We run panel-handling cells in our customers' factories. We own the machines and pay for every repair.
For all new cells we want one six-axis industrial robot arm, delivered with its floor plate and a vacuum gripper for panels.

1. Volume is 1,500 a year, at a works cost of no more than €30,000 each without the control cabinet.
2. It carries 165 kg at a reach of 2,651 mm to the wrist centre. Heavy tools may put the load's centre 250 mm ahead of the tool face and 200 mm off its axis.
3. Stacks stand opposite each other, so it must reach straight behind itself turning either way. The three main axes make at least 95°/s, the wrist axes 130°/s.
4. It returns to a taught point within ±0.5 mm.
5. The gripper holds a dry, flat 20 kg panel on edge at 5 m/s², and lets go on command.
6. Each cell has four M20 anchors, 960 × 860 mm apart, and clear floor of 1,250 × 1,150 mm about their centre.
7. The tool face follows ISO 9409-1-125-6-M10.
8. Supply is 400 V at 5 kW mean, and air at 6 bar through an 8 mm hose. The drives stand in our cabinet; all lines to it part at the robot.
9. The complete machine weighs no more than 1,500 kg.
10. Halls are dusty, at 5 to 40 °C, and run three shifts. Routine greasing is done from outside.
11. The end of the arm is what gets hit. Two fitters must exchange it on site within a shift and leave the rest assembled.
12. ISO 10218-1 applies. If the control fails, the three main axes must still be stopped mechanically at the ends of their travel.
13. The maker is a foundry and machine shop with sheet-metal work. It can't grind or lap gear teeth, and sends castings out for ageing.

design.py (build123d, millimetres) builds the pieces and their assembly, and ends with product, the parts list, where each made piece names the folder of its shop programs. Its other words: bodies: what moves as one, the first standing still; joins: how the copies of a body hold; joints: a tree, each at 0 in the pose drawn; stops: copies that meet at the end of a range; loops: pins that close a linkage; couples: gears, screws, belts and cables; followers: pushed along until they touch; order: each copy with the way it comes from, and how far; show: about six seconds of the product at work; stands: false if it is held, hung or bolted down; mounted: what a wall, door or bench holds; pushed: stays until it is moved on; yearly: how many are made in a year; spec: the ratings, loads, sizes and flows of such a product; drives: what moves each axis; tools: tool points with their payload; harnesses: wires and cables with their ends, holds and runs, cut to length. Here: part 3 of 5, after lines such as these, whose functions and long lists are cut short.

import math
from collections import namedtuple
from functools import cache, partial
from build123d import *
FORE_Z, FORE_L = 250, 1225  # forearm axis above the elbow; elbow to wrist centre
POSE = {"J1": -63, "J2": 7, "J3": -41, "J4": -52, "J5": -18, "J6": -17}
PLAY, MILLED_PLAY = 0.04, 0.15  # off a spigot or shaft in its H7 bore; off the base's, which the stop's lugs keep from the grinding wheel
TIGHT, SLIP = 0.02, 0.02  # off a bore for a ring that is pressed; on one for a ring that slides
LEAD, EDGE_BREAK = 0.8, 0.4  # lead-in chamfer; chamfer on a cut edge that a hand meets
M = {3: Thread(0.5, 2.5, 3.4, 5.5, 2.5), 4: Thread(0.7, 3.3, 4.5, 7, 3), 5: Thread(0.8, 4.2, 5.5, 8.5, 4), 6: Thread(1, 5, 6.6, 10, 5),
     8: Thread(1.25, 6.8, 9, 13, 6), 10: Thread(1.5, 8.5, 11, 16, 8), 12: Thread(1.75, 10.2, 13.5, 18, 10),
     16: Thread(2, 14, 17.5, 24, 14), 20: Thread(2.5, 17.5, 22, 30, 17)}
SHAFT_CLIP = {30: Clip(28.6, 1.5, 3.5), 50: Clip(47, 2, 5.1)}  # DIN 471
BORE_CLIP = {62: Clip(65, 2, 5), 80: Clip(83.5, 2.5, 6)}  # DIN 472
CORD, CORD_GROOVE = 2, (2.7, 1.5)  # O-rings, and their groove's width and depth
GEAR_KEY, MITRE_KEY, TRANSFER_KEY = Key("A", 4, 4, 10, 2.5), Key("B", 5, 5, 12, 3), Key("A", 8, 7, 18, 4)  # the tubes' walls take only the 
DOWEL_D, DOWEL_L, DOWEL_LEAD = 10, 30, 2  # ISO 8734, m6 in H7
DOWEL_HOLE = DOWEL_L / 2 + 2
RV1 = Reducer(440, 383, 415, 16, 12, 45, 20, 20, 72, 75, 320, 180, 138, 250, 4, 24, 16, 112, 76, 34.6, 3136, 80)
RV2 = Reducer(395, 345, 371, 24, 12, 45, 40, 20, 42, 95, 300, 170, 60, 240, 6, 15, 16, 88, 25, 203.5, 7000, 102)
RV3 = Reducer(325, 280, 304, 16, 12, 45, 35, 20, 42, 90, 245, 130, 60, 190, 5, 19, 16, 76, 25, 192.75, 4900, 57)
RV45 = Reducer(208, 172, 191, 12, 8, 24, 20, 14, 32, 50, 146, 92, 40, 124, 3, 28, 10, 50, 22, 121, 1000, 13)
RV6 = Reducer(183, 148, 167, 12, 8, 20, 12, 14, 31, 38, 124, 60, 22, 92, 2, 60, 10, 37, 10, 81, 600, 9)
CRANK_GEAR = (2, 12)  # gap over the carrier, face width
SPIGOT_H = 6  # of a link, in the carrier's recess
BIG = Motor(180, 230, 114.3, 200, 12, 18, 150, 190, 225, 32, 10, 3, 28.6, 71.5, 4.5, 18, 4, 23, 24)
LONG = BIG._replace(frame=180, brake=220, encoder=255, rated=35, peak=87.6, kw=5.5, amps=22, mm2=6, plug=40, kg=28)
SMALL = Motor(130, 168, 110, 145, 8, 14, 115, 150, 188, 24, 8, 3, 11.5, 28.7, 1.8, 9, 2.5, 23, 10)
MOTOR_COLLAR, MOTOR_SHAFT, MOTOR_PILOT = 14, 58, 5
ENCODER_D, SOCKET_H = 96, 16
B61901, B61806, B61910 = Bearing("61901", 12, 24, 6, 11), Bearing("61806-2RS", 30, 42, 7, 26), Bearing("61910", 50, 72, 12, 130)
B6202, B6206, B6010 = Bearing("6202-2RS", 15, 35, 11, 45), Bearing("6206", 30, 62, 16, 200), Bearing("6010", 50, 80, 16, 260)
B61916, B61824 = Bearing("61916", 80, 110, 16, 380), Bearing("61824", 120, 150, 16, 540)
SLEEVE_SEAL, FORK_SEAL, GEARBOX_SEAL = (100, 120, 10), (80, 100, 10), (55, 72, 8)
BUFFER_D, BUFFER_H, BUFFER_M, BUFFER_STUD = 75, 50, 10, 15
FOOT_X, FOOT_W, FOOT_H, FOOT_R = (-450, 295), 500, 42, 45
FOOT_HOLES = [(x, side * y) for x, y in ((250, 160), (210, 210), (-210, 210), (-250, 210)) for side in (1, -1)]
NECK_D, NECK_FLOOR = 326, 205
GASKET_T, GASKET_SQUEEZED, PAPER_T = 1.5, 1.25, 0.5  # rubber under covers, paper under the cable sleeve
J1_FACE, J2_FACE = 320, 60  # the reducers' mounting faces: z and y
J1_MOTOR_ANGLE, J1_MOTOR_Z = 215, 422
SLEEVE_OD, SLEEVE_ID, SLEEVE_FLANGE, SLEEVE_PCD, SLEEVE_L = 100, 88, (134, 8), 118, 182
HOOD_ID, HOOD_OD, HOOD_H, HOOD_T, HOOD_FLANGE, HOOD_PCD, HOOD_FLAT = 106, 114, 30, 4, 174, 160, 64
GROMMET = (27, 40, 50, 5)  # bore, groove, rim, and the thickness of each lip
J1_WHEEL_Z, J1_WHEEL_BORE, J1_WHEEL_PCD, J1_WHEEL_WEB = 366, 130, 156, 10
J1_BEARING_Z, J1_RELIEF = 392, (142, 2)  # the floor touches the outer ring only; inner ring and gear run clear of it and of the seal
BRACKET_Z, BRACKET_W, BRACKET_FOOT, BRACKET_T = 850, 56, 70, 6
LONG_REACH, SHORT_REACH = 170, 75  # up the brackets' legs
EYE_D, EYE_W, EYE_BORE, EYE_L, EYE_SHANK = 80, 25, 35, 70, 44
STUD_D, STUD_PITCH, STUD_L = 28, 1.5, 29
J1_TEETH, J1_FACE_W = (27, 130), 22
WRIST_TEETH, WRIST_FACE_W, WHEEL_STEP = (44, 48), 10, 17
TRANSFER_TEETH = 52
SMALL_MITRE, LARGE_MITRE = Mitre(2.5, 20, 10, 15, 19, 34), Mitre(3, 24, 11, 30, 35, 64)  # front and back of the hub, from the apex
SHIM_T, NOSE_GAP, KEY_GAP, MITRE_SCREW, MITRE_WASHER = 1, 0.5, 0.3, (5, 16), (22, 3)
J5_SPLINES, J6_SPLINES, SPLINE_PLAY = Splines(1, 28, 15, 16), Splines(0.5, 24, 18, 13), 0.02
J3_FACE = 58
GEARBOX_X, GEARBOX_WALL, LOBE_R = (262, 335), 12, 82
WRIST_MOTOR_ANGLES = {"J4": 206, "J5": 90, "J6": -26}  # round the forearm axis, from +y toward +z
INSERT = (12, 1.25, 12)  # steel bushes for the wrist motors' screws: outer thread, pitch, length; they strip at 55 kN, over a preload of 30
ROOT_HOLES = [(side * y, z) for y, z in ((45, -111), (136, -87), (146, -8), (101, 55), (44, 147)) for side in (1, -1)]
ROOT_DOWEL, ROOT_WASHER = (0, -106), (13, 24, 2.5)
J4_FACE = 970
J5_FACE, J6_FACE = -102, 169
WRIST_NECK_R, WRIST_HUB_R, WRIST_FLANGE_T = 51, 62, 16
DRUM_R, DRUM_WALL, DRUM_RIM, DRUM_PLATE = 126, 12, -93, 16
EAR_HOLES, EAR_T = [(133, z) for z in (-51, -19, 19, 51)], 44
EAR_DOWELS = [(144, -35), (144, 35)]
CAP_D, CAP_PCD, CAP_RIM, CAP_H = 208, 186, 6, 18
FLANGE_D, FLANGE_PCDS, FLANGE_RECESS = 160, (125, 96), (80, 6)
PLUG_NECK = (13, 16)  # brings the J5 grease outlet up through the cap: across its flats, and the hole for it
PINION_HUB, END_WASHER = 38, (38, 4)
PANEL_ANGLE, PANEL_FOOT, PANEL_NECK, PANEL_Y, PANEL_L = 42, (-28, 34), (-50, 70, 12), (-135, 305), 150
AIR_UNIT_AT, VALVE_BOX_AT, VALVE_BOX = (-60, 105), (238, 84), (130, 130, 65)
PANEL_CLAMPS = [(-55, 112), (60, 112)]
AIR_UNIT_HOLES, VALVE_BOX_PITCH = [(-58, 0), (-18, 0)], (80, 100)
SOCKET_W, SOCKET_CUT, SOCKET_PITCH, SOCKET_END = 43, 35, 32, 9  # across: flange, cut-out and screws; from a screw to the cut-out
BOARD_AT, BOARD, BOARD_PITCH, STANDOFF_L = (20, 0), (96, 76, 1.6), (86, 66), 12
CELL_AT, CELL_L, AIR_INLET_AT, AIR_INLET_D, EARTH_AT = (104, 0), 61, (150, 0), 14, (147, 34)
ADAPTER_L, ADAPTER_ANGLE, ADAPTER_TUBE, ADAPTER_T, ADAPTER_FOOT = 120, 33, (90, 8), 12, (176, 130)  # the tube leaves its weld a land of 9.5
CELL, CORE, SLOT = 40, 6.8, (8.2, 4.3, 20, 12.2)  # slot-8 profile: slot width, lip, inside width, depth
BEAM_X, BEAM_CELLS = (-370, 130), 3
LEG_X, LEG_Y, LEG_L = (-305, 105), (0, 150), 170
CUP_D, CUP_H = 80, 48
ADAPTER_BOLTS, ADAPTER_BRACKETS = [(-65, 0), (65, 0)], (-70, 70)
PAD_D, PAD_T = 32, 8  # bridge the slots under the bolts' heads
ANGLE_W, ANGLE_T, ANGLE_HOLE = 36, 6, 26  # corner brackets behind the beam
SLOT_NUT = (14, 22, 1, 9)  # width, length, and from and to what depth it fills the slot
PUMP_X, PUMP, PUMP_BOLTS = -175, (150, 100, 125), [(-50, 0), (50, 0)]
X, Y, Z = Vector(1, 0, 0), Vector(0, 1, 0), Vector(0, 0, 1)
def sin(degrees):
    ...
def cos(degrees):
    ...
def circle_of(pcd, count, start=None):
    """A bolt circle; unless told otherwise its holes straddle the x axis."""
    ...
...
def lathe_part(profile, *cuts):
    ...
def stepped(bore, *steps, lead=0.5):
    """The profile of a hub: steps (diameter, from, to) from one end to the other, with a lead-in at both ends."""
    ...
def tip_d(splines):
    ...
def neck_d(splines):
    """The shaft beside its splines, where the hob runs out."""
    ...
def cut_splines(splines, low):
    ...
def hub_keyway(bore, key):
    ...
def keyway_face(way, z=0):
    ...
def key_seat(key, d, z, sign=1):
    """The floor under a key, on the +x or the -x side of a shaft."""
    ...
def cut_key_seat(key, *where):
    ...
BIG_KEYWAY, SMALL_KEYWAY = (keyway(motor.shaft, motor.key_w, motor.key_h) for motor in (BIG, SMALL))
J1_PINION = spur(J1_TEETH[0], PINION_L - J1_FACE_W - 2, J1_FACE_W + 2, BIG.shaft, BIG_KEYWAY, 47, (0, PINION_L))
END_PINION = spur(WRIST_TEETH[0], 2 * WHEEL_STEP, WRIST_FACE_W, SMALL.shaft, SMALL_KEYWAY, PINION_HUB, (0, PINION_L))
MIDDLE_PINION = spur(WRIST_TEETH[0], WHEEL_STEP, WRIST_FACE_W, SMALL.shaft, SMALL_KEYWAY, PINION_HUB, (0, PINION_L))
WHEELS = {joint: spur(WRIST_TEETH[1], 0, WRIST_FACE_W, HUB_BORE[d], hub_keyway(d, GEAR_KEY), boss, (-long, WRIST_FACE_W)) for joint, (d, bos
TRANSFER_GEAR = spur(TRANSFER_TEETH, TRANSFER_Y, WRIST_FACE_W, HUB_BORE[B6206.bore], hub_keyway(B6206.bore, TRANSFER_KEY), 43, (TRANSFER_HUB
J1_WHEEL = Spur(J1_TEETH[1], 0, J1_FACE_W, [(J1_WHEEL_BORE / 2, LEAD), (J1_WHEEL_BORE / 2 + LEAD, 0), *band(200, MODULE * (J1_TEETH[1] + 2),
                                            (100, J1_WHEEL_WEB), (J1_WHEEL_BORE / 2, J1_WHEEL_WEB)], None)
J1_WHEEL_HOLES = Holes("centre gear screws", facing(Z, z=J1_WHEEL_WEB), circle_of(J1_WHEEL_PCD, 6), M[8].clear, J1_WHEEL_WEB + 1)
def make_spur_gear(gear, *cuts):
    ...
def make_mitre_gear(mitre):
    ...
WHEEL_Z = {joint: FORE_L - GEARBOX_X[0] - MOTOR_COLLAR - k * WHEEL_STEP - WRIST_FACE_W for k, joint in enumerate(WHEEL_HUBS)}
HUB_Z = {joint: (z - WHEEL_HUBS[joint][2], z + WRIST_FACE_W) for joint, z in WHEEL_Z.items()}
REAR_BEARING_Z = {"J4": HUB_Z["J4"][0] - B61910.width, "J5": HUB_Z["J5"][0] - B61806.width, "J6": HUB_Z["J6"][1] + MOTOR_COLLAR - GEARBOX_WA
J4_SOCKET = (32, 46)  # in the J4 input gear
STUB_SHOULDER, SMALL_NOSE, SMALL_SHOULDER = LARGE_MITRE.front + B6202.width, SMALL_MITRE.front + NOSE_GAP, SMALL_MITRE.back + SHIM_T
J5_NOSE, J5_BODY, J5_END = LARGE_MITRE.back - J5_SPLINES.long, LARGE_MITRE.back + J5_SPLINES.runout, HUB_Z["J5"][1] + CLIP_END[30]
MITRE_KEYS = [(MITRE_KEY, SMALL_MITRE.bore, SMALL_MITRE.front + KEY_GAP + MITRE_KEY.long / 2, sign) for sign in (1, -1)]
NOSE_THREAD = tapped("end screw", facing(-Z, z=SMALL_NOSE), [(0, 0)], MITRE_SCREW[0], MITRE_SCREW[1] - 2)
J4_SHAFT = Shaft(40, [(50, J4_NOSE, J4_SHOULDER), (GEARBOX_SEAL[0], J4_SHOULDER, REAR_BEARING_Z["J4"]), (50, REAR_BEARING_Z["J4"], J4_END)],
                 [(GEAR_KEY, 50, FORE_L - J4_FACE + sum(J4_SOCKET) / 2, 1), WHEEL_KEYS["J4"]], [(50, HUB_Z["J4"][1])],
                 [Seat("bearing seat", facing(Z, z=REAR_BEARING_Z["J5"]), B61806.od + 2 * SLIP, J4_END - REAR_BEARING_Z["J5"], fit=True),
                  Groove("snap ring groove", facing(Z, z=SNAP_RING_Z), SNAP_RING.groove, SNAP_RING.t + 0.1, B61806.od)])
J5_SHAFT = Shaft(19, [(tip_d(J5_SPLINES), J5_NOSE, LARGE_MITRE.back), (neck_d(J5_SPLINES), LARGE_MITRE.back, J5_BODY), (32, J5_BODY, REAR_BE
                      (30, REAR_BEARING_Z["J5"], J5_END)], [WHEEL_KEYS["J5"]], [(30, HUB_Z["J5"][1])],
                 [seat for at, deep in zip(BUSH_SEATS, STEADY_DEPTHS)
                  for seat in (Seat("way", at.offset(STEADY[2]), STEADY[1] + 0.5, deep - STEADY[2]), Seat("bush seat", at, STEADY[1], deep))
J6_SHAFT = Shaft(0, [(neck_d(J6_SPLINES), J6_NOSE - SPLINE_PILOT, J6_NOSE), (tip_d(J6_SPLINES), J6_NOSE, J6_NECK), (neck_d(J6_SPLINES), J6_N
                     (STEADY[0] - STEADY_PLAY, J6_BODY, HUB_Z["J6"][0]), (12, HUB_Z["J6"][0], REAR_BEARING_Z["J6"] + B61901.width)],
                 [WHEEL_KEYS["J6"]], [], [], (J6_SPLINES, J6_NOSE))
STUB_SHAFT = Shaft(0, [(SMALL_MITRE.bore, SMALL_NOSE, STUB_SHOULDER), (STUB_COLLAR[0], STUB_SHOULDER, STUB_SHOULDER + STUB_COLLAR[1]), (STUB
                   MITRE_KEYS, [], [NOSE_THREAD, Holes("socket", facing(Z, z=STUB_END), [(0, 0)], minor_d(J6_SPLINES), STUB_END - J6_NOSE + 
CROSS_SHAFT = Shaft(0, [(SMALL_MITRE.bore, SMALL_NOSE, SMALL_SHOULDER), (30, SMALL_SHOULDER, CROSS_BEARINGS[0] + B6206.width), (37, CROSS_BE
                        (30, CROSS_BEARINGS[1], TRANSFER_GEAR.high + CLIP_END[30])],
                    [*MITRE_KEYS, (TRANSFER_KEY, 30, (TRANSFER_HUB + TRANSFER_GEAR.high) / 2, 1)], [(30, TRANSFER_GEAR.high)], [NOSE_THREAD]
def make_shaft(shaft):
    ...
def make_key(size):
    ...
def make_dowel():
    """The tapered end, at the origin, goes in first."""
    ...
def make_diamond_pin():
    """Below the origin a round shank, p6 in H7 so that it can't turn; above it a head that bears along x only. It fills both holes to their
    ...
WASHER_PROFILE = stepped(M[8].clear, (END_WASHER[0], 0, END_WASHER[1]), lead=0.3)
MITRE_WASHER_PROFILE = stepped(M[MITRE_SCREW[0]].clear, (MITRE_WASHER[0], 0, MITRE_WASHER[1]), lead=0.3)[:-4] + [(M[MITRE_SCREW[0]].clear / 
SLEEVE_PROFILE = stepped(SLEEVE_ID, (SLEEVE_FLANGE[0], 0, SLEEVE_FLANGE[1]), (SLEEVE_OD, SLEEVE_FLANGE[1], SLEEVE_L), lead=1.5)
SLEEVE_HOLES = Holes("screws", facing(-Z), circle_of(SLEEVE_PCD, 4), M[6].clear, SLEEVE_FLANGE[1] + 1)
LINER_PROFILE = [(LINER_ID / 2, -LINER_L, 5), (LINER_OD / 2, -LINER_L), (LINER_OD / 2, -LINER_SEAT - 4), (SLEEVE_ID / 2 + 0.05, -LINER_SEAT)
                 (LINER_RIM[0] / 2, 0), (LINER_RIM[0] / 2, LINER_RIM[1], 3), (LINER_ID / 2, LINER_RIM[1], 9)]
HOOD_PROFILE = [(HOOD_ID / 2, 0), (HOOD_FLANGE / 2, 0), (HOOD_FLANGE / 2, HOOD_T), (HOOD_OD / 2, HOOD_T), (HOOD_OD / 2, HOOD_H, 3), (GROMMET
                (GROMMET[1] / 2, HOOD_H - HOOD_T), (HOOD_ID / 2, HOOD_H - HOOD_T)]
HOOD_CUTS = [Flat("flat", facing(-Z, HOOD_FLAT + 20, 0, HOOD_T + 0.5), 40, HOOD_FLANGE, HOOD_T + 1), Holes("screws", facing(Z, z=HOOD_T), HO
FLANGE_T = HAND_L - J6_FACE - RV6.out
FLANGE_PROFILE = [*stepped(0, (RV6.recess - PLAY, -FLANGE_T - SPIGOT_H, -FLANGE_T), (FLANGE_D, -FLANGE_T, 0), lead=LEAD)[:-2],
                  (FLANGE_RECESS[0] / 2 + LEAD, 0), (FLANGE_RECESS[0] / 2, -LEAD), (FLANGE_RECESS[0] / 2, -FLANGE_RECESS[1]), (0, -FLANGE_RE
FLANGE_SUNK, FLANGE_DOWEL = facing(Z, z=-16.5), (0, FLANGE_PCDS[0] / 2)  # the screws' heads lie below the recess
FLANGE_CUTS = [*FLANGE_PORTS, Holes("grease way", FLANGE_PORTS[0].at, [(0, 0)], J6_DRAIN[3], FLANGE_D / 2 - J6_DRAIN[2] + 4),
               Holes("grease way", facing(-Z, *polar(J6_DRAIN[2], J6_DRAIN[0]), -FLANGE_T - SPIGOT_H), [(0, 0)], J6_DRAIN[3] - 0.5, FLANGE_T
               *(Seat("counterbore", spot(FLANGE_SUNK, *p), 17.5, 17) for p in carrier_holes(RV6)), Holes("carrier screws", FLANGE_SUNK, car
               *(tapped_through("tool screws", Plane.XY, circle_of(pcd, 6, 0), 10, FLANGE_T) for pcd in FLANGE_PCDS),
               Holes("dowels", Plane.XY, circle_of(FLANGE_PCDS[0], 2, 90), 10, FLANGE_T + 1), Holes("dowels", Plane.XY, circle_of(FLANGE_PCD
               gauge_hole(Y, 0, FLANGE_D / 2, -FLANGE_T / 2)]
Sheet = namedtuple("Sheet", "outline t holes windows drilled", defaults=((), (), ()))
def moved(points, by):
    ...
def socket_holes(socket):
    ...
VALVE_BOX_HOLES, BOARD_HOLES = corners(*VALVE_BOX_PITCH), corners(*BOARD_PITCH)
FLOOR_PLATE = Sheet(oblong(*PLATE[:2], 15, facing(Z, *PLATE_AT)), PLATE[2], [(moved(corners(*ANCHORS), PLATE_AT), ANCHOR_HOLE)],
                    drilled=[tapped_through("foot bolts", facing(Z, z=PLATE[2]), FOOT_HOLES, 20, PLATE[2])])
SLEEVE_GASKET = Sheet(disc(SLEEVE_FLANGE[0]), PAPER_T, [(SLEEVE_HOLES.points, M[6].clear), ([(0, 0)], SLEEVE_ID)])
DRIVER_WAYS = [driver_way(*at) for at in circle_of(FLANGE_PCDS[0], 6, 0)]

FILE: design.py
ADAPTER_PLATE = Sheet(oblong(*ADAPTER_FOOT, 15), ADAPTER_T, windows=DRIVER_WAYS[:3] + DRIVER_WAYS[4:],
                      drilled=[tapped_through("beam and brackets", facing(Z, z=ADAPTER_T), ADAPTER_BOLTS + [(x, CELL / 2 + ANGLE_HOLE) for x in ADAPTER_BRACKETS], 8, ADAPTER_T)])
BOLT_PAD = Sheet(disc(PAD_D), PAD_T, [([(0, 0)], M[8].clear)])
BOARD_SHEET = Sheet(Face.make_rect(*BOARD[:2]), BOARD[2], [(BOARD_HOLES, 3.2)])


def make_sheet(sheet):
    with BuildPart() as part:
        with BuildSketch():
            add(sheet.outline)
            for window in sheet.windows:
                add(window, mode=Mode.SUBTRACT)
            for points, d in sheet.holes:
                with Locations(*points):
                    Circle(d / 2, mode=Mode.SUBTRACT)
        extrude(amount=sheet.t)
        machine(sheet.drilled)
    return part.part


def make_floor_plate():
    with BuildPart() as plate:
        add(make_sheet(FLOOR_PLATE._replace(drilled=())))
        chamfer(plate.edges().group_by(Axis.Z)[-1], EDGE_BREAK)
        machine(FLOOR_PLATE.drilled)
    return plate.part


# A bent bracket lies with its foot on z = 0 from x = 0 onward; at x = 0 it turns up, with an inside radius of BEND_R.
Bracket = namedtuple("Bracket", "angle foot span leg foot_holes leg_holes leg_threads")
BEND_R = 1.25 * BRACKET_T
UPRIGHT_HOLES = [(v, u) for u, v in CLAMP_HOLES]
LONG_BRACKET, SHORT_BRACKET = (Bracket(90, 40, (-BRACKET_W / 2, BRACKET_W / 2),
                                     [(-BRACKET_W / 2, 0), (BRACKET_W / 2, 0), (BRACKET_W / 2, up + 38, 8), (-BRACKET_W / 2, up + 38, 8)],
                                     moved(BRACKET_HOLES, (12, 0)), [], moved(UPRIGHT_HOLES, (0, up))) for up in (LONG_REACH, SHORT_REACH))
VALVE_PLATE = Bracket(PANEL_ANGLE, PANEL_FOOT[1] - PANEL_FOOT[0], PANEL_NECK[:2],
                      [(PANEL_NECK[0], 0), (PANEL_NECK[1], 0), (*PANEL_NECK[1:], 5), (PANEL_Y[1], PANEL_NECK[2], 8), (PANEL_Y[1], PANEL_L, 8),
                       (PANEL_Y[0], PANEL_L, 8), (PANEL_Y[0], PANEL_NECK[2], 8), (PANEL_NECK[0], PANEL_NECK[2], 5)],
                      moved(ROOF_HOLES, (-PANEL_FOOT[0], ELBOW_PARTING)), moved(AIR_UNIT_HOLES, AIR_UNIT_AT) + moved(VALVE_BOX_HOLES, VALVE_BOX_AT),
                      [p for at in PANEL_CLAMPS for p in moved(UPRIGHT_HOLES, at)])


def leg_face(bracket):
    """The inner face of the leg, from where the bend ends: u across, v up the leg."""
    a = bracket.angle
    return Plane((-BEND_R * sin(a), 0, BRACKET_T + BEND_R * (1 - cos(a))), x_dir=Y, z_dir=(sin(a), 0, cos(a)))


def make_bracket(bracket):
    (y0, y1), leg = bracket.span, leg_face(bracket)
    with BuildPart() as part:
        section = outline([(y0, 0), (y1, 0), (y1, BRACKET_T), (y0, BRACKET_T)], facing(X))
        extrude(section, bracket.foot)
        revolve(section, Axis((0, 0, BRACKET_T + BEND_R), Y), bracket.angle)
        extrude(outline(bracket.leg, leg), -BRACKET_T)
        cuts = [Holes("foot", facing(Z, z=BRACKET_T), bracket.foot_holes, M[8].clear, BRACKET_T + 1), tapped_through("clamp", leg, bracket.leg_threads, 6, BRACKET_T),
                Holes("units", leg, bracket.leg_holes, M[6].clear, BRACKET_T + 1)]
        machine(cut for cut in cuts if cut.points)
    return part.part


# ================================================================ gripper
ADAPTER_PROFILE = stepped(0, (FLANGE_RECESS[0] - PLAY, 1 - FLANGE_RECESS[1], 0), (FLANGE_D, 0, ADAPTER_T), lead=LEAD)
ADAPTER_CUTS = [Holes("tool screws", facing(-Z), circle_of(FLANGE_PCDS[0], 6, 0), M[10].clear, ADAPTER_T + 1), Holes("dowels", facing(-Z), circle_of(FLANGE_PCDS[0], 2, 90), 10, ADAPTER_T + 1)]
# cells, from, to, cross holes; a profile lies along z with its cells along y
Profile = namedtuple("Profile", "cells low high holes")
BEAM = Profile(BEAM_CELLS, *BEAM_X, [*LEG_X, *(x for x, _ in ADAPTER_BOLTS), *(PUMP_X + x for x, _ in PUMP_BOLTS)])
CROSS_ARM = Profile(1, LEG_Y[0] - CELL / 2, LEG_Y[1] + CELL / 2, LEG_Y)
LEG = Profile(1, 0, LEG_L, [])


def make_adapter_tube():
    with BuildPart() as tube:
        turned(band(ADAPTER_TUBE[0] - 2 * ADAPTER_TUBE[1], ADAPTER_TUBE[0], ADAPTER_T, 2 * ADAPTER_L))
        split(bisect_by=Plane(Pos(0, 0, ADAPTER_L) * Rot(0, ADAPTER_ANGLE, 0)), keep=Keep.BOTTOM)
    return tube.part


def cell_centres(cells):
    return [(0, (k - (cells - 1) / 2) * CELL) for k in range(cells)]


def profile_outline(cells):
    """Anticlockwise, with a T-slot in each outer face of each cell."""
    mouth, lip, inside, deep = SLOT
    half = [(0, -mouth / 2), (lip, -mouth / 2), (lip, -inside / 2), (lip + 2.5, -inside / 2), (deep, -mouth / 2)]
    slot = [(CELL / 2 - d, v) for d, v in half + [(d, -v) for d, v in half[::-1]]]
    centres, points = cell_centres(cells), []
    for angle, row in ((0, centres), (90, centres[-1:]), (180, centres[::-1]), (270, centres[:1])):
        turn = lambda shape, at: moved([(round(u * cos(angle) - v * sin(angle), 3), round(u * sin(angle) + v * cos(angle), 3)) for u, v in shape], at)
        points += [p for at in row for p in turn(slot, at)] + turn([(CELL / 2, CELL / 2 - 2), (CELL / 2 - 2, CELL / 2)], row[-1])
    return points


def profile_cuts(profile):
    if not profile.holes:
        return [tapped("end", at, [(0, 0)], 8, 26) for at in (facing(-Z, z=profile.low), facing(Z, z=profile.high))]
    bolts = Holes("bolts", facing(-Y, y=-profile.cells * CELL / 2), [(0, z) for z in profile.holes], M[8].clear, profile.cells * CELL + 1)
    return [bolts, tapped("hose clamp", facing(Z, z=profile.high), cell_centres(profile.cells)[1:], 8, 19)] if profile is BEAM else [bolts]


def make_profile(profile):
    with BuildPart() as part:
        with BuildSketch(Plane.XY.offset(profile.low)):
            Polygon(*profile_outline(profile.cells), align=None)
            with Locations(*cell_centres(profile.cells)):
                Circle(CORE / 2, mode=Mode.SUBTRACT)
        extrude(amount=profile.high - profile.low)
        machine(profile_cuts(profile))
    return part.part


# ================================================================ bought: cycloidal reducers
def level(rv, share):
    """A height inside a reducer, from the end of its nose (0) to the end of its spigot (1)."""
    return round(share * (rv.nose + rv.flange + rv.spigot)) - rv.nose - rv.flange


def race_d(rv):
    return (rv.hub + rv.pilot) / 2


def cord_groove(bore, z):
    return band(bore, bore + 2 * CORD_GROOVE[0], z - CORD_GROOVE[1], z + CORD_GROOVE[1])


def crank_d(rv):
    return round(rv.hub / 10)


def make_reducer_case(rv):
    low, race = -rv.flange - rv.nose, race_d(rv) / 2
    with BuildPart() as case:
        turned(stepped(2 * race, (rv.pilot, low, -rv.flange), (rv.od, -rv.flange, 0), (rv.pilot - PLAY, 0, rv.spigot), lead=LEAD))
        turned(band(rv.hub + 2, 2 * race, level(rv, 0.34), level(rv, 0.74)))  # the pin ring
        turned(cord_groove(rv.pilot + 3, 0), mode=Mode.SUBTRACT)
        machine([Holes("screws", Plane.XY, case_holes(rv), rv.m + 1, rv.flange + 1)])
    return case.part

def make_reducer_carrier(rv):
    seat, shoulder = rv.hub - 8 - 0.06, level(rv, 0.74) + level(rv, 0.34) - level(rv, 0.18)
    with BuildPart() as carrier:
        turned(stepped(rv.bore, (rv.hub, -rv.out, level(rv, 0.18)), (seat, level(rv, 0.18), level(rv, 0.34))))
        turned(stepped(rv.bore, (seat, level(rv, 0.74), shoulder), (rv.hub, shoulder, rv.spigot)))
        for post in circle_of(2 * rv.crank, 3, 0):
            extrude(disc(crank_d(rv) + 4, facing(Z, *post, level(rv, 0.34))), level(rv, 0.74) - level(rv, 0.34))
        for crank in circle_of(2 * rv.crank, 3):
            extrude(disc(crank_d(rv), facing(Z, *crank, level(rv, 0.18))), 2 * rv.out, mode=Mode.SUBTRACT)
        turned(cord_groove(rv.recess + 6, -rv.out), mode=Mode.SUBTRACT)
        machine([Seat("pilot", facing(-Z, z=SPIGOT_H + 2 - rv.out), rv.recess, SPIGOT_H + 2, fit=True)])
        for hole in carrier_holes(rv):
            extrude(disc(rv.out_m, facing(Z, *hole, -rv.out)), carrier_thread(rv), mode=Mode.SUBTRACT)
    return carrier.part


def carrier_thread(rv):
    return 1.75 * rv.out_m


def make_main_bearing(rv):
    return lathe_part(stepped(rv.hub - 8, (race_d(rv), 0, level(rv, 0.34) - level(rv, 0.18) - 0.05)))


def make_cycloid_disc(rv):
    """Without its lobes."""
    with BuildPart() as part:
        with BuildSketch():
            Circle(rv.hub / 2)
            Circle(rv.bore / 2 + 2, mode=Mode.SUBTRACT)
            with PolarLocations(rv.crank, 3):
                Circle(crank_d(rv) / 2 + 4, mode=Mode.SUBTRACT)
            with PolarLocations(rv.crank, 3, 60):
                Circle(crank_d(rv) / 2, mode=Mode.SUBTRACT)
        extrude(amount=(level(rv, 0.74) - level(rv, 0.34)) / 2 - 1)
    return part.part


def make_crankshaft(rv):
    low = rv.spigot + CRANK_GEAR[0]
    return lathe_part(stepped(0, (crank_d(rv), level(rv, 0.18), low), (2 * (rv.crank - rv.sun), low, low + CRANK_GEAR[1])))


def sun_steps(rv, start):
    """An input gear's journal in the carrier, and its pinion, without teeth."""
    low = rv.spigot + CRANK_GEAR[0] - 1
    return [(rv.bore - 0.06, start, low), (2 * rv.sun - 0.3, low, low + CRANK_GEAR[1] + 2)]


def make_centre_gear():
    wheel, bearing = J1_WHEEL_Z - J1_FACE, J1_BEARING_Z - J1_FACE
    steps = sun_steps(RV1, 0)
    profile = stepped(SLEEVE_OD + 8, *steps, (J1_WHEEL_PCD + 22, steps[1][2], wheel), (J1_WHEEL_BORE - PLAY, wheel, bearing), (B61824.bore, bearing, bearing + B61824.width))
    return lathe_part(profile, Holes("wheel screws", facing(Z, z=wheel), circle_of(J1_WHEEL_PCD, 6), 8, wheel - steps[1][2]))


def make_sleeve_gear():
    """The input gear of J2 and J3, in the frame of the motor that carries it."""
    with BuildPart() as gear:
        turned(stepped(M[8].clear, (46, MOTOR_COLLAR, 30), (2 * RV2.sun - 0.3, 30, MOTOR_SHAFT + END_WASHER[1])))
        extrude([disc(BIG.shaft), keyway_face(BIG_KEYWAY)], MOTOR_SHAFT, mode=Mode.SUBTRACT)
    return gear.part


def make_hollow_gear():
    steps = sun_steps(RV45, 2)
    with BuildPart() as gear:
        turned(stepped(34, *steps, (62, steps[1][2], J4_SOCKET[1])))
        extrude([disc(50 - 2 * TIGHT, facing(Z, z=J4_SOCKET[0])), keyway_face(hub_keyway(50, GEAR_KEY), J4_SOCKET[0])], 20, mode=Mode.SUBTRACT)
    return gear.part


def make_stem_gear(rv, mitre, apex):
    """The input gear of J5 or J6, with its stem: J6's carries its mitre gear, J5's is splined and slides into one that has a bearing of its own."""
    steps, shoulder = sun_steps(rv, level(rv, 0.74)), apex - mitre.back - SHIM_T
    with BuildPart() as gear:
        if mitre is SMALL_MITRE:
            turned(stepped(0, *steps, (mitre.bore + 5, steps[1][2], shoulder), (mitre.bore, shoulder, apex - SMALL_NOSE)))
            for key, d, z, sign in MITRE_KEYS:
                cut_key_seat(key, d, apex - z, sign)
            extrude(disc(NOSE_THREAD.m, facing(-Z, z=apex - SMALL_NOSE)), NOSE_THREAD.thread, mode=Mode.SUBTRACT)
        else:
            turned(stepped(0, *steps, (neck_d(J5_SPLINES), steps[1][2], apex - mitre.back), (tip_d(J5_SPLINES), apex - mitre.back, apex - J5_NOSE), lead=1))
            cut_splines(J5_SPLINES, apex - mitre.back)
        turned(stepped(0, (rv.bore + 3, steps[0][1] - 3, steps[0][1] - 0.05), (steps[0][0], steps[0][1] - 0.05, rv.spigot + 0.05),
                       (rv.bore + 6, rv.spigot + 0.05, steps[0][2])))  # its bearing in the carrier
    return gear.part


# ================================================================ bought: servo motors
def motor_section(motor, z):
    """Square, with the corners hollowed for the screws."""
    with BuildSketch() as sketch:
        Rectangle(motor.side - 4, motor.side - 4)
        with Locations(*circle_of(motor.pcd + 44, 4)):
            Circle(24 + motor.m, mode=Mode.SUBTRACT)
    return Pos(0, 0, z) * sketch.faces().sort_by(SortBy.AREA)[-1]


def stator_d(motor):
    return motor.side - 22


def sockets(motor):
    """Mouths of the angled power and encoder sockets, which look along +x."""
    return (Vector(motor.plug - 3, (motor.side + motor.plug + 9) / 2, -(motor.frame + motor.brake) / 2), Vector(20, ENCODER_D / 2 + SOCKET_H, -(motor.brake + motor.encoder) / 2))


def add_socket(mouth, d):
    extrude(oblong(d, d, 3, facing(-Y, 0, mouth.Y, mouth.Z)), d / 2 + 10)
    extrude(disc(d - 2, facing(-X, *mouth)), mouth.X + d / 2)


def make_motor_frame(motor):
    with BuildPart() as frame:
        with BuildSketch():
            Rectangle(motor.side, motor.side)
            Circle(motor.corner / 2, mode=Mode.INTERSECT)
            with Locations(*circle_of(motor.pcd, 4)):
                Circle(M[motor.m].clear / 2, mode=Mode.SUBTRACT)
        extrude(amount=-motor.flange)
        extrude(motor_section(motor, -motor.frame), motor.frame - motor.flange)
        turned(stepped(0, (motor.pilot - PLAY, -2, MOTOR_PILOT)))
        turned(cord_groove(motor.pilot + 5, 0), mode=Mode.SUBTRACT)
        turned(band(0, stator_d(motor), -motor.frame, -motor.flange), mode=Mode.SUBTRACT)
        turned(band(0, motor.shaft + 8, -motor.flange, MOTOR_PILOT), mode=Mode.SUBTRACT)
    return frame.part


def make_motor_stator(motor):
    d, low, high = stator_d(motor), 2 - motor.frame, -motor.flange - 2
    return lathe_part(stepped(0.55 * d + 1.5, (d - 14, low, low + 16), (d, low + 16, high - 16), (d - 14, high - 16, high), lead=4))


def make_motor_rotor(motor):
    journal = motor.shaft + 8 - 0.06
    with BuildPart() as rotor:
        turned(stepped(0, (12, 10 - motor.encoder, -motor.brake), (journal, -motor.brake, 0.05 - motor.frame), (journal + 8, 0.05 - motor.frame, 18 - motor.frame),
                       (0.55 * stator_d(motor), 18 - motor.frame, -motor.flange - 18), (journal + 8, -motor.flange - 18, -motor.flange - 0.05),
                       (journal, -motor.flange - 0.05, MOTOR_COLLAR), (motor.shaft - 0.02, MOTOR_COLLAR, MOTOR_SHAFT - 0.3)))
        turned(band(0, stator_d(motor) - 20, 8 - motor.brake, 14 - motor.brake))  # brake disc
        turned(band(0, 56, 14 - motor.encoder, 16 - motor.encoder))  # code disc
        extrude(oblong(motor.key_w - 0.02, 36, motor.key_w / 2 - 0.1, facing(X, z=MOTOR_SHAFT - 22)), motor.shaft / 2 + motor.key_h)
        extrude(disc(8, facing(-Z, z=MOTOR_SHAFT)), 20, mode=Mode.SUBTRACT)
    return rotor.part


def make_motor_brake(motor):
    with BuildPart() as brake:
        extrude(motor_section(motor, -motor.brake), motor.brake - motor.frame)
        chamfer(brake.faces().sort_by(Axis.Z)[0].edges(), 3)
        add_socket(sockets(motor)[0], min(motor.plug + 5, motor.brake - motor.frame - 2))
        turned(band(0, stator_d(motor) - 16, -motor.brake, 14.3 - motor.brake), mode=Mode.SUBTRACT)
        turned(band(0, motor.shaft + 8, -motor.brake, -motor.frame), mode=Mode.SUBTRACT)
    return brake.part


def make_motor_encoder(motor):
    with BuildPart() as encoder:
        turned([(0, -motor.encoder), (ENCODER_D / 2, -motor.encoder, 6), (ENCODER_D / 2, -motor.brake - 4), (stator_d(motor) / 2 - 2, -motor.brake - 4),
                (stator_d(motor) / 2 - 2, -motor.brake), (0, -motor.brake)])
        add_socket(sockets(motor)[1], 20)
        turned(band(0, ENCODER_D - 16, 4 - motor.encoder, -motor.brake), mode=Mode.SUBTRACT)
    return encoder.part


# ================================================================ bought: standard parts
def make_cap_screw(m, length):
    """ISO 4762."""
    r = M[m].head / 2
    with BuildPart() as screw:
        turned([(0, -length), (m / 2 - 0.4, -length), (m / 2, 0.4 - length), (m / 2, 0), (r, 0), (r, 0.9 * m), (r - 0.1 * m, m), (0, m)])
        with BuildSketch(Plane.XY.offset(m)):
            RegularPolygon(M[m].key / 2, 6, major_radius=False)
        extrude(amount=-0.55 * m, mode=Mode.SUBTRACT)
    return screw.part


def make_hexagon(across, bore, high):
    with BuildPart() as part:
        with BuildSketch():
            RegularPolygon(across / 2, 6, major_radius=False)
            Circle(bore / 2, mode=Mode.SUBTRACT)
        extrude(amount=high)
    return part.part


def make_grease_plug():
    """DIN 906, M10 x 1."""
    with BuildPart() as plug:
        turned(stepped(0, (10, -8, 0)))
        with BuildSketch():
            RegularPolygon(2.5, 6, major_radius=False)
        extrude(amount=-4, mode=Mode.SUBTRACT)
    return plug.part


def make_plug_extension():
    with BuildPart() as extension:
        add(make_hexagon(PLUG_NECK[0], 6, CAP_H + 2))
        turned(band(6, 10, -8, 0))
        turned(band(0, 10, CAP_H - 9, CAP_H + 2), mode=Mode.SUBTRACT)
    return extension.part


def raceway(b, gap=0):
    r, groove = b.bore / 2 + 0.15 * (b.od - b.bore) + gap, 0.04 * (b.od - b.bore)
    return [(r, 0.3 * b.width + gap), (r - groove, 0.4 * b.width + gap), (r - groove, 0.6 * b.width - gap), (r, 0.7 * b.width - gap)]


def make_inner_ring(b):
    way, r = raceway(b), (b.bore - TIGHT / 2) / 2  # the bore lies under its size, ISO 492
    return lathe_part([(r, 0), (way[0][0], 0), *way, (way[0][0], b.width), (r, b.width)])


def make_outer_ring(b):
    """With its balls and cage."""
    way, r = raceway(b, 0.03), b.od / 2 - 0.12 * (b.od - b.bore)
    return lathe_part([(way[0][0], 0.3), (r, 0.3), (r, 0), (b.od / 2, 0), (b.od / 2, b.width), (r, b.width), (r, b.width - 0.3), (way[0][0], b.width - 0.3), *way[::-1]])


def make_lip_seal(bore, od, wide):
    r, rim = bore / 2, od / 2 + 0.1
    return lathe_part([(r + 1.5, 0), (rim, 0), (rim, wide), (rim - 1.5, wide), (rim - 1.5, 2), (r + 3, 2), (r + 2.5, wide - 1), (r, wide - 1), (r, wide - 2.5)])


def make_o_ring(bore):
    with BuildPart() as ring:
        Torus((bore + CORD) / 2, CORD / 2)
    return ring.part


def make_circlip(clip, inside=False):
    with BuildPart() as ring:
        turned(band(*sorted((clip.groove, clip.groove + (-2 if inside else 2) * clip.wide)), 0, clip.t))
        Box(clip.groove, clip.groove / 6, 10, align=(Align.MIN, Align.CENTER, Align.CENTER), mode=Mode.SUBTRACT)
    return ring.part


def make_rod_end():
    with BuildPart() as eye:
        Cylinder(EYE_D / 2, EYE_W - 4, rotation=(90, 0, 0))
        turned([(0, 30), (10, 30), (EYE_SHANK / 2, 46), (EYE_SHANK / 2, EYE_L), (STUD_D / 2, EYE_L), (STUD_D / 2, EYE_L - STUD_L), (0, EYE_L - STUD_L)])
        Sphere(EYE_W + 0.03, rotation=(90, 0, 0), mode=Mode.SUBTRACT)
    return eye.part


def make_rod_end_ball():
    with BuildPart() as ball:
        Sphere(EYE_W)
        turned(band(EYE_BORE, EYE_D, -EYE_W / 2, EYE_W / 2), mode=Mode.INTERSECT)
    return ball.part


def make_buffer():
    return lathe_part(stepped(0, (BUFFER_M, -BUFFER_STUD, 0), (BUFFER_D, 0, BUFFER_H), lead=1))


def make_block_clamp(clamp):
    """Its two halves as one."""
    with BuildPart() as part:
        extrude(oblong(clamp.across, clamp.along, 8), clamp.high)
        extrude(disc(clamp.bore, facing(Y, z=clamp.high / 2)), clamp.along, both=True, mode=Mode.SUBTRACT)
        machine([Holes("screws", facing(Z, z=clamp.high), circle_of(clamp.pitch, 2, 0), M[clamp.m].clear, clamp.high + 1)])
    return part.part


def make_grommet():
    (bore, groove, rim, lip), half = GROMMET, HOOD_T / 2
    return lathe_part(stepped(bore, (rim, -half - lip, -half), (groove + 2, -half, half), (rim, half, half + lip), lead=2))


def make_base_socket(size):
    """Bulkhead housing with its insert and locking pegs."""
    insert = size.pitch - 2 * SOCKET_END - 2
    with BuildPart() as socket:
        extrude(oblong(size.pitch + 10, SOCKET_W, 4), 5)
        extrude(oblong(size.pitch - 10, SOCKET_W - 2, 5), 29)
        extrude(oblong(insert, SOCKET_CUT - 2, 2), -12)
        extrude(disc(8, facing(X, z=20)), size.pitch / 2, both=True)
        machine([Holes("screws", facing(Z, z=5), socket_holes(size), M[4].clear, 6)])
        extrude(oblong(insert, SOCKET_CUT - 1, 3, facing(Z, z=14)), 15, mode=Mode.SUBTRACT)
    return socket.part


def make_air_inlet():
    return lathe_part(stepped(6, (AIR_INLET_D, -20, 0), (19, 0, 16)))


def make_air_unit():
    """Filter regulator with gauge, pressure switch and shut-off valve, in a row along x."""
    with BuildPart() as unit:
        for x in (0, -58, -116):
            extrude(oblong(52, 52, 6, facing(Z, x, 0, 3)), 51)
        extrude([oblong(14, 24, 3, facing(Z, *hole)) for hole in AIR_UNIT_HOLES], 3)  # feet
        extrude(disc(34, facing(-X, 36, 0, 27)), 196)
        turned([(0, 0), (22, 0), (22, 50), (15, 56), (15, 76), (20, 78), (19, 112, 5), (0, 112)], facing(Y, z=27))  # setting knob
        turned([(0, 0), (21, 0), (20, 72, 12), (0, 72)], facing(-Y, z=27))  # bowl
        turned(stepped(0, (46, 52, 72), lead=2))  # gauge
        turned(stepped(0, (30, 52, 78), lead=2), facing(Z, -58))
        turned(stepped(0, (24, -62, 0), (20, 0, 36), (42, 36, 54), lead=2), facing(Y, -116, 0, 27))  # handle and silencer
        for hole in AIR_UNIT_HOLES:
            extrude(disc(6, facing(Z, *hole)), 12, mode=Mode.SUBTRACT)
    return unit.part


def make_cased_unit(size, holes, m):
    """A box with a screwed lid, tapped in its back."""
    w, h, high = size
    with BuildPart() as unit:
        extrude(oblong(w, h, 10), high)
        fillet(unit.faces().sort_by(Axis.Z)[-1].edges(), 5)
        extrude(oblong(w + 2, h + 2, 11, facing(Z, z=high - 18)) - oblong(w - 2, h - 2, 9, facing(Z, z=high - 18)), 1.5, mode=Mode.SUBTRACT)
        machine([Holes("lid screws", facing(Z, z=high), corners(w - 24, h - 24), 9, 4)])
        for hole in holes:
            extrude(disc(m, facing(Z, *hole)), 14, mode=Mode.SUBTRACT)
    return unit.part


ANGLE_SCREWS = [facing(Y, 0, ANGLE_T, CELL / 2), facing(Z, 0, ANGLE_HOLE, ANGLE_T)]


def make_corner_bracket():
    """Its corner lies along x, its legs along +y and +z."""
    with BuildPart() as bracket:
        extrude(outline([(0, 0), (CELL, 0), (CELL, ANGLE_T + 1), (ANGLE_T + 1, CELL), (0, CELL)], facing(X)), ANGLE_W / 2, both=True)
        with Locations((0, ANGLE_T, ANGLE_T)):
            Box(ANGLE_W - 6, CELL, CELL, align=(Align.CENTER, Align.MIN, Align.MIN), mode=Mode.SUBTRACT)
        machine(Holes("screw", at, [(0, 0)], M[8].clear, ANGLE_T + 1) for at in ANGLE_SCREWS)
    return bracket.part


def make_slot_nut():
    """Under the profile's face at z = 0, in a slot along x."""
    wide, long, top, bottom = SLOT_NUT
    half = [(4, -top), (4, -SLOT[1]), (wide / 2, -SLOT[1]), (wide / 2, -bottom)]
    with BuildPart() as nut:
        extrude(outline(half + [(-u, v) for u, v in half[::-1]], facing(X)), long / 2, both=True)
        extrude(disc(8, facing(-Z)), bottom, mode=Mode.SUBTRACT)
    return nut.part


def make_suction_cup():
    r = CUP_D / 2
    return lathe_part([(0, 8 - CUP_H), (12, 8 - CUP_H), (r - 2, -CUP_H), (r, -CUP_H), (r, 2 - CUP_H), (14, 16 - CUP_H), (14, 0), (4, 0), (4, 16), (0, 16)])


# ================================================================ parts list
BLUE, BLACK, LIGHT = "#1558b8 paint", "black paint", "#cfd2d0 paint"
# The iron is GJS-500-7. The A356 castings go out to a heat treater for T6 before they are machined: yield 180 MPa, and threads shear at 140.
IRON, CAST_AL, GEAR_STEEL, SHAFT_STEEL = "ductile iron", "aluminium A356", "case-hardening steel 16MnCr5", "alloy steel 42CrMo4"
STEEL, STOP_STEEL, ALU, RUBBER = "mild steel S235", "structural steel S355", "aluminium 6061-T6", "rubber NBR"
PAPER = "card"  # oil-proof aramid gasket paper
Item = namedtuple("Item", "make entry copies")  # copies: (body, location)
ITEMS = {}


def on(body, frame, *planes):
    return [(body, frame * plane.location) for plane in planes or [Plane.XY]]


def pattern(plane, points):
    return [spot(plane, *p) for p in points]


def through(copies, z, points):
    """Places for the screws of those copies."""
    return [screw for body, at in copies for screw in on(body, at, *pattern(facing(Z, z=z), points))]


def thread(male, d, pitch, start, end, at=(0, 0)):
    return {"male": male, "d": d, "pitch": pitch, "from": [*at, start], "to": [*at, end]}


def made(name, make, copies, material, finish, **more):
    ITEMS[name] = Item(make, {"folder": name.lower().replace(" ", "_"), "material": material, "finish": finish, **more}, copies)


def bought(name, make, copies, sold_as, finish="bright steel", **more):
    ITEMS[name] = Item(make, {"bought": sold_as, "finish": finish, **more}, copies)


def screws(name, m, length, copies, finish="blackened steel"):
    """Class 8.8 if zinc plated, else 12.9. The patch (DIN 267-27) locks each one, and closes the motors' holes, which open into grease."""
    bought(name, partial(make_cap_screw, m, length), copies, f"ISO4762 M{m}x{length} with locking and sealing patch", finish)


def bearing(name, b, *seats):
    """seats: (body of the inner ring, body of the outer ring, location)."""
    sold_as = f"deep groove ball bearing {b.name} C3, {b.bore} x {b.od} x {b.width}"
    for k, (ring, make, share) in enumerate((("inner", make_inner_ring, 0.3), ("outer", make_outer_ring, 0.7))):
        bought(f"{name} {ring} ring", partial(make, b), [(seat[k], seat[2]) for seat in seats], sold_as, material="bearing steel 100Cr6", grams=share * b.grams)


def o_ring(name, bore, copies):
    """copies: on the face that holds the groove, looking out of it."""
    sunk = [(body, at * Pos(0, 0, CORD / 2 - CORD_GROOVE[1])) for body, at in copies]
    bought(name, partial(make_o_ring, bore), sunk, f"O-ring {bore:g} x {CORD} NBR 70", "black rubber", material=RUBBER)


def lip_seal(name, size, copies, rubber="NBR"):
    bought(name, partial(make_lip_seal, *size), copies, "radial shaft seal {} x {} x {} {}".format(*size, rubber), "black rubber", material=f"rubber {rubber}")


def shim(name, bore, od, t, copies):
    bought(name, partial(lathe_part, band(bore, od, 0, t)), copies, f"shim ring {bore} x {od} x {t}, steel, DIN 988", material="spring steel")


def circlip(name, d, copies, inside=False):
    clip = (BORE_CLIP if inside else SHAFT_CLIP)[d]
    bought(name, partial(make_circlip, clip, inside), copies, f"circlip DIN {472 if inside else 471} {d} x {clip.t}", "blackened steel", material="spring steel", flexible=True)


# ---------------------------------------------------------------- links
made("Floor plate", make_floor_plate, on("base", Location()), STEEL, "#8d8474 paint")
made("Base", make_base, on("base", BASE), IRON, BLUE)
made("Turret", make_turret, on("turret", TURRET), IRON, BLUE)
made("Lower arm", make_lower_arm, on("lower arm", ARM), IRON, BLUE)
made("Elbow housing", make_elbow_housing, on("elbow", ELBOW), CAST_AL, BLUE)
made("Forearm", make_forearm, on("elbow", FOREARM), CAST_AL, BLUE)
made("Wrist body", make_wrist_body, on("wrist", WRIST), IRON, BLUE)
made("Tilt housing", make_tilt_housing, on("hand", HAND), IRON, BLUE)
made("Wrist drum", make_wrist_drum, on("hand", HAND), IRON, BLUE)
made("Tool flange", partial(lathe_part, FLANGE_PROFILE, *FLANGE_CUTS), on("flange", TOOL), SHAFT_STEEL, "zinc steel")
bought("Foot washer", partial(lathe_part, band(21, 37, 0, 3)), on("base", BASE, *pattern(facing(Z, z=FOOT_H - 2), FOOT_HOLES)), "ISO7089 M20")
screws("Foot bolt", 20, 65, on("base", BASE, *pattern(facing(Z, z=FOOT_H + 1), FOOT_HOLES)), "zinc steel")
bought("Forearm washer", partial(lathe_part, band(*ROOT_WASHER[:2], 0, ROOT_WASHER[2])), on("elbow", FOREARM, *pattern(ROOT_BACK, ROOT_HOLES)), "ISO7089 M12, 300 HV", BLUE)
screws("Forearm screw", 12, 50, on("elbow", FOREARM, *pattern(ROOT_BACK.offset(ROOT_WASHER[2]), ROOT_HOLES)), BLUE)  # tightened to 40 kN, 129 MPa under the washer
screws("Drum screw", 10, 60, on("hand", HAND, *pattern(EAR_BACK, EAR_HOLES)), BLUE)
bought("Link dowel", make_dowel, on("elbow", ELBOW, spot(GEARBOX_FRONT, *ROOT_DOWEL, -DOWEL_L / 2)) + on("hand", HAND, spot(EAR_FACE, *EAR_DOWELS[0], -DOWEL_L / 2)),
       f"hardened dowel pin {DOWEL_D} m6 x {DOWEL_L}, steel, ISO 8734", "ground steel", material="hardened steel, 60 HRC")
# The dowel locates the drum on the tilt housing, and the diamond pin clocks it: its lands stand square to the line between the two.
bought("Diamond pin", make_diamond_pin, on("hand", HAND, spot(EAR_FACE, *EAR_DOWELS[1])),
       f"hardened diamond locating pin {DOWEL_D} x {2 * DOWEL_HOLE:g}, shank p6, head f7, steel", "ground steel", material="hardened steel, 60 HRC")

# ---------------------------------------------------------------- reducers: unit, case's body and frame, carrier's body and frame, link's wall under the carrier screws
REDUCERS = {"J1": (RV1, "turret", TURRET * J1_CASE.location, "base", BASE * J1_CARRIER.location, NECK_TOP - NECK_FLOOR),
            "J2": (RV2, "turret", TURRET * J2_CASE.location, "lower arm", ARM * J2_CARRIER.location, J2_FACE - RV2.out - ARM_SCREW_Y),
            "J3": (RV3, "elbow", ELBOW * J3_CASE.location, "lower arm", ARM * J3_CARRIER.location, J3_FACE - RV3.out - ARM_SCREW_Y),
            "J4": (RV45, "elbow", FOREARM * J4_CASE.location, "wrist", WRIST * J4_CARRIER.location, WRIST_FLANGE_T),
            "J5": (RV45, "wrist", WRIST * J5_CASE.location, "hand", HAND * J5_CARRIER.location, DRUM_PLATE),
            "J6": (RV6, "hand", HAND * J6_CASE.location, "flange", TOOL * J6_CARRIER.location, FLANGE_T + FLANGE_SUNK.origin.Z)}
REDUCER_PARTS = ("reducer case", "reducer carrier", "main bearing", "cycloid disc", "crankshaft", "reducer oil seal")
SOLD_AS = {}
for joint, (rv, fixed, case, moving, carrier, wall) in REDUCERS.items():
    unit = SOLD_AS[joint] = f"cycloidal reducer {rv.rated} N m, {rv.ratio:g}:1, with main bearings, for {joint}"
    grams = 1000 * rv.kg
    bought(f"{joint} reducer case", partial(make_reducer_case, rv), on(fixed, case), unit, BLUE, grams=0.25 * grams)
    bought(f"{joint} reducer carrier", partial(make_reducer_carrier, rv), on(moving, carrier), unit, BLUE, grams=0.36 * grams,
           threads=[thread(False, rv.out_m, M[rv.out_m].pitch, -rv.out, carrier_thread(rv) - rv.out, at) for at in carrier_holes(rv)])
    bought(f"{joint} main bearing", partial(make_main_bearing, rv), on(fixed, case, facing(-Z, z=level(rv, 0.34)), facing(Z, z=level(rv, 0.74))), unit, grams=0.025 * grams)
    bought(f"{joint} cycloid disc", partial(make_cycloid_disc, rv), on(moving, carrier, facing(Z, z=level(rv, 0.34) + 0.5), facing(-Z, z=level(rv, 0.74) - 0.5)), unit, grams=0.09 * grams)
    bought(f"{joint} crankshaft", partial(make_crankshaft, rv), on(moving, carrier, *pattern(Plane.XY, circle_of(2 * rv.crank, 3))), unit,
           grams=(0.01 if rv is RV1 else 0.018) * grams)
    bought(f"{joint} reducer oil seal", partial(make_lip_seal, rv.hub, race_d(rv), level(rv, 0.13) - level(rv, 0)), on(fixed, case, facing(Z, z=level(rv, 0) + 1)),
           unit, "#5a2a22 rubber", material="rubber FKM")
    heads = [back(spot(Plane.XY, *at, -rv.flange)) for at in case_holes(rv)]
    screws(f"{joint} case screw", rv.m, case_screw(rv, fixed == "elbow"), on(fixed, case, *heads), BLUE)
    screws(f"{joint} carrier screw", rv.out_m, 5 * math.floor((wall + 1.65 * rv.out_m) / 5), on(moving, carrier, *pattern(facing(-Z, z=-rv.out - wall), carrier_holes(rv))))
    o_ring(f"{joint} case O ring", rv.pilot + 3, on(fixed, case))
    o_ring(f"{joint} carrier O ring", rv.recess + 6, on(moving, carrier, facing(-Z, z=-rv.out)))

# ---------------------------------------------------------------- motors: unit, body, frame with the shaft along +z
MOTORS = {"J1": (BIG, "turret", TURRET * spot(back(J1_MOTOR), 0, 0, turn=-90).location),
          "J2": (LONG, "turret", TURRET * spot(back(J2_MOTOR), 0, 0, turn=180).location),
          "J3": (BIG, "elbow", ELBOW * spot(back(J3_MOTOR), 0, 0, turn=0).location),
          "J4": (SMALL, "elbow", ELBOW * spot(WRIST_MOTORS["J4"], 0, 0, turn=90).location),
          "J5": (SMALL, "elbow", ELBOW * WRIST_MOTORS["J5"].location),
          "J6": (SMALL, "elbow", ELBOW * WRIST_MOTORS["J6"].location)}
MOTOR_SIZES = {"Large": ("J1", "J3"), "Shoulder": ("J2",), "Small": ("J4", "J5", "J6")}
MOTOR_OF = {joint: (size, n) for size, joints in MOTOR_SIZES.items() for n, joint in enumerate(joints, 1)}
MOTOR_PARTS = ("motor frame", "motor stator", "motor rotor", "motor brake", "motor encoder")


def meshing(toward, wheel_angle, teeth):
    """The angle of a pinion that lies that way from its wheel, with a gap on the wheel's tooth."""
    return toward + 180 + 180 / teeth[0] + (toward - wheel_angle) * teeth[1] / teeth[0]


ROTORS = {joint: at for joint, (_, _, at) in MOTORS.items()}
ROTORS["J1"] = TURRET * back(spot(J1_MOTOR, 0, 0, turn=meshing(J1_MOTOR_ANGLE, 0, J1_TEETH) - J1_MOTOR_ANGLE)).location
ROTORS.update({joint: ELBOW * spot(at, 0, 0, turn=meshing(WRIST_MOTOR_ANGLES[joint], POSE["J4"], WRIST_TEETH)).location for joint, at in WRIST_MOTORS.items()})


def on_rotors(joints, plane=Plane.XY):
    return [copy for joint in joints for copy in on(f"{joint} rotor", ROTORS[joint], plane)]


for size, joints in MOTOR_SIZES.items():
    motor = MOTORS[joints[0]][0]
    unit = f"AC servo motor {motor.kw} kW 400 V, {motor.rated} N m, 1500 rpm rated and 4000 at most, {motor.side} flange, with 24 V brake and absolute encoder"
    fixed, grams = [MOTORS[joint][1:] for joint in joints], 1000 * motor.kg
    bought(f"{size} motor frame", partial(make_motor_frame, motor), fixed, unit, BLACK, grams=0.16 * grams)
    bought(f"{size} motor stator", partial(make_motor_stator, motor), fixed, unit, "copper", grams=0.42 * grams)
    bought(f"{size} motor rotor", partial(make_motor_rotor, motor), on_rotors(joints), unit, grams=0.24 * grams, threads=[thread(False, 8, 1.25, MOTOR_SHAFT - 0.3, MOTOR_SHAFT - 20)])
    bought(f"{size} motor brake", partial(make_motor_brake, motor), fixed, unit, BLACK, grams=0.15 * grams)
    bought(f"{size} motor encoder", partial(make_motor_encoder, motor), fixed, unit, BLACK, grams=0.03 * grams)
    screws(f"{size} motor screw", motor.m, 25 if motor is SMALL else 45, [c for body, at in fixed for c in on(body, at, *pattern(facing(-Z, z=-motor.flange), circle_of(motor.pcd, 4)))])
    o_ring(f"{size} motor O ring", motor.pilot + 5, fixed)
bought("Motor insert", partial(lathe_part, band(SMALL.m, INSERT[0], -INSERT[2], 0)), on("elbow", ELBOW, *INSERT_SEATS),
       f"threaded steel insert M{SMALL.m} in M{INSERT[0]} x {INSERT[1]}, {INSERT[2]} long, with locking and sealing patch", "zinc steel", material="steel C45",
       threads=[thread(True, *INSERT[:2], 0, -INSERT[2]), thread(False, SMALL.m, M[SMALL.m].pitch, 0, -INSERT[2])])

# ---------------------------------------------------------------- swivel drive
COLLAR, SHAFT_END = facing(Z, z=MOTOR_COLLAR), facing(Z, z=MOTOR_SHAFT)
made("J1 pinion", partial(make_spur_gear, J1_PINION), on_rotors(["J1"], COLLAR), GEAR_STEEL, "steel")
made("J1 wheel", partial(make_spur_gear, J1_WHEEL, J1_WHEEL_HOLES), on("J1 centre gear", TURRET, facing(Z, z=J1_WHEEL_Z)), GEAR_STEEL, "steel")
bought("J1 input gear", make_centre_gear, on("J1 centre gear", REDUCERS["J1"][2]), SOLD_AS["J1"], grams=4000,
       threads=[thread(False, 8, 1.25, J1_WHEEL_Z - J1_FACE, J1_WHEEL_Z - J1_FACE - 11, at) for at in circle_of(J1_WHEEL_PCD, 6)])
screws("J1 wheel screw", 8, 20, on("J1 centre gear", TURRET, *pattern(facing(Z, z=J1_WHEEL_Z + J1_WHEEL_WEB), circle_of(J1_WHEEL_PCD, 6))))
bearing("Centre gear bearing", B61824, ("J1 centre gear", "turret", TURRET * Pos(0, 0, J1_BEARING_Z)))
SLEEVE_SEAT = facing(Z, z=NECK_TOP + SPIGOT_H)
made("Sleeve gasket", partial(make_sheet, SLEEVE_GASKET), on("base", BASE, SLEEVE_SEAT), PAPER, "card")
made("Cable sleeve", partial(lathe_part, SLEEVE_PROFILE, SLEEVE_HOLES), on("base", BASE, SLEEVE_SEAT.offset(PAPER_T)), "steel C45", "blackened steel")
screws("Sleeve screw", 6, 20, on("base", BASE, *pattern(SLEEVE_SEAT.offset(PAPER_T + SLEEVE_FLANGE[1]), SLEEVE_HOLES.points)))
made("Cable liner", partial(lathe_part, LINER_PROFILE), on("base", BASE, SLEEVE_SEAT.offset(PAPER_T + SLEEVE_L)), "acetal (POM)", "black plastic")
made("Cable hood", partial(lathe_part, HOOD_PROFILE, *HOOD_CUTS), on("turret", TURRET, HOOD_SEAT), ALU, BLUE)
screws("Hood screw", 5, 12, on("turret", TURRET, *pattern(HOOD_SEAT.offset(HOOD_T), HOOD_HOLES)), "zinc steel")
bought("Trunk grommet", make_grommet, on("turret", TURRET, HOOD_SEAT.offset(HOOD_H - HOOD_T / 2)), f"split sealing grommet {GROMMET[0]} x {GROMMET[1]} for a {HOOD_T} mm wall, NBR",
       "black rubber", material=RUBBER)

lip_seal("Sleeve seal", SLEEVE_SEAL, on("turret", TURRET, SLEEVE_SEAL_SEAT))
for joint in ("J2", "J3"):
    bought(f"{joint} input gear", make_sleeve_gear, on_rotors([joint]), SOLD_AS[joint], grams=400)
made("End washer", partial(lathe_part, WASHER_PROFILE), on_rotors(["J1", "J4", "J5", "J6"], SHAFT_END), "steel C45", "blackened steel")
screws("Shaft end screw", 8, 20, on_rotors(MOTORS, SHAFT_END.offset(END_WASHER[1])))

# ---------------------------------------------------------------- wrist drive
SHAFTS = WRIST * facing(-X).location
J5_STEM = WRIST * spot(facing(-Y), 0, 0, turn=180 / LARGE_MITRE.teeth).location
PIVOT_TURN = 180 / SMALL_MITRE.teeth
CROSS_TURN = meshing(0, PIVOT_TURN + POSE["J5"], (TRANSFER_TEETH, TRANSFER_TEETH))
PIVOT = WRIST * spot(facing(Y), 0, 0, turn=PIVOT_TURN).location
CROSS = HAND * spot(facing(Y, CROSS_X), 0, 0, turn=CROSS_TURN).location
J6_STEM = HAND * spot(facing(X, CROSS_X), 0, 0, turn=PIVOT_TURN - CROSS_TURN).location
SMALL_MITRES = [("J6 shaft", SHAFTS), ("J6 pivot shaft", PIVOT), ("J6 cross shaft", CROSS), ("J6 input", J6_STEM)]
LARGE_MITRES = [("J5 shaft", SHAFTS), ("J5 input", J5_STEM)]
CROSS_SHAFTS = SMALL_MITRES[1:3]


def along(copies, z):
    return [(body, at * Pos(0, 0, z)) for body, at in copies]


made("End pinion", partial(make_spur_gear, END_PINION), on_rotors(["J4"], COLLAR) + on_rotors(["J6"], back(SHAFT_END)), GEAR_STEEL, "steel")
made("Middle pinion", partial(make_spur_gear, MIDDLE_PINION), on_rotors(["J5"], COLLAR), GEAR_STEEL, "steel")
LONG_SHAFTS = {"J4": J4_SHAFT, "J5": J5_SHAFT, "J6": J6_SHAFT}
for joint, shaft in LONG_SHAFTS.items():
    made(f"{joint} shaft", partial(make_shaft, shaft), on(f"{joint} shaft", SHAFTS), SHAFT_STEEL, "steel")
    made(f"{joint} wheel", partial(make_spur_gear, WHEELS[joint]), on(f"{joint} shaft", SHAFTS, facing(Z, z=WHEEL_Z[joint])), GEAR_STEEL, "steel")
made("Small mitre gear", partial(make_mitre_gear, SMALL_MITRE), SMALL_MITRES, GEAR_STEEL, "steel")
made("Large mitre gear", partial(make_mitre_gear, LARGE_MITRE), LARGE_MITRES, GEAR_STEEL, "steel")
made("Cross shaft", partial(make_shaft, CROSS_SHAFT), CROSS_SHAFTS, SHAFT_STEEL, "steel")
made("J6 stub shaft", partial(make_shaft, STUB_SHAFT), SMALL_MITRES[:1], SHAFT_STEEL, "steel")
made("Transfer gear", partial(make_spur_gear, TRANSFER_GEAR), CROSS_SHAFTS, GEAR_STEEL, "steel")
bought("J4 input gear", make_hollow_gear, on("J4 shaft", SHAFTS, facing(Z, z=FORE_L - J4_FACE)), SOLD_AS["J4"], grams=250)
for joint, rv, mitre, stem, apex in (("J5", RV45, LARGE_MITRE, J5_STEM, -J5_FACE), ("J6", RV6, SMALL_MITRE, J6_STEM, J6_FACE - CROSS_X)):
    bought(f"{joint} input gear", partial(make_stem_gear, rv, mitre, apex), on(f"{joint} input", stem, facing(-Z, z=apex)), SOLD_AS[joint], grams=rv.bore ** 2 / 4)
ITEMS["J6 input gear"].entry["threads"] = [thread(False, NOSE_THREAD.m, NOSE_THREAD.pitch, apex - SMALL_NOSE, apex - SMALL_NOSE - NOSE_THREAD.thread)]
KEYED = [*((f"{joint} shaft", SHAFTS, shaft.keys) for joint, shaft in LONG_SHAFTS.items()), *((*gear, MITRE_KEYS) for gear in SMALL_MITRES),
         *((*shaft, CROSS_SHAFT.keys[-1:]) for shaft in CROSS_SHAFTS)]
for name, key in (("Gear key", GEAR_KEY), ("Mitre key", MITRE_KEY), ("Transfer key", TRANSFER_KEY)):
    bought(name, partial(make_key, key), [(body, frame * key_seat(*seat).location) for body, frame, seats in KEYED for seat in seats if seat[0] is key],
           f"parallel key DIN6885 {key.form} {key.wide} x {key.high} x {key.long}, steel C45", material="steel C45")
MITRE_FRONTS = [copy for gear in SMALL_MITRES for copy in on(*gear, facing(-Z, z=SMALL_MITRE.front))]
made("Mitre washer", partial(lathe_part, MITRE_WASHER_PROFILE), MITRE_FRONTS, SHAFT_STEEL, "blackened steel")
screws("Mitre screw", *MITRE_SCREW, along(MITRE_FRONTS, MITRE_WASHER[1]))
shim("Small mitre shim", SMALL_MITRE.bore, 21, SHIM_T, along(SMALL_MITRES, SMALL_MITRE.back))
shim("Large mitre shim", B6010.bore, 62, SHIM_T, along(LARGE_MITRES, MITRE_SHOULDER - SHIM_T))
shim("Wheel shim", B61901.bore, 18, MOTOR_COLLAR - GEARBOX_WALL, along(SMALL_MITRES[:1], HUB_Z["J6"][1]))
for name, b, joint, housing in (("J6 shaft bearing", B61901, "J6", "elbow"), ("Middle shaft bearing", B61806, "J5", "J4 shaft"), ("Baffle bearing", B61910, "J4", "elbow")):
    bearing(name, b, (f"{joint} shaft", housing, SHAFTS * Pos(0, 0, REAR_BEARING_Z[joint])))
bearing("Inner shaft bearing", B6202, ("J6 shaft", "J5 shaft", SHAFTS * Pos(0, 0, LARGE_MITRE.front)))
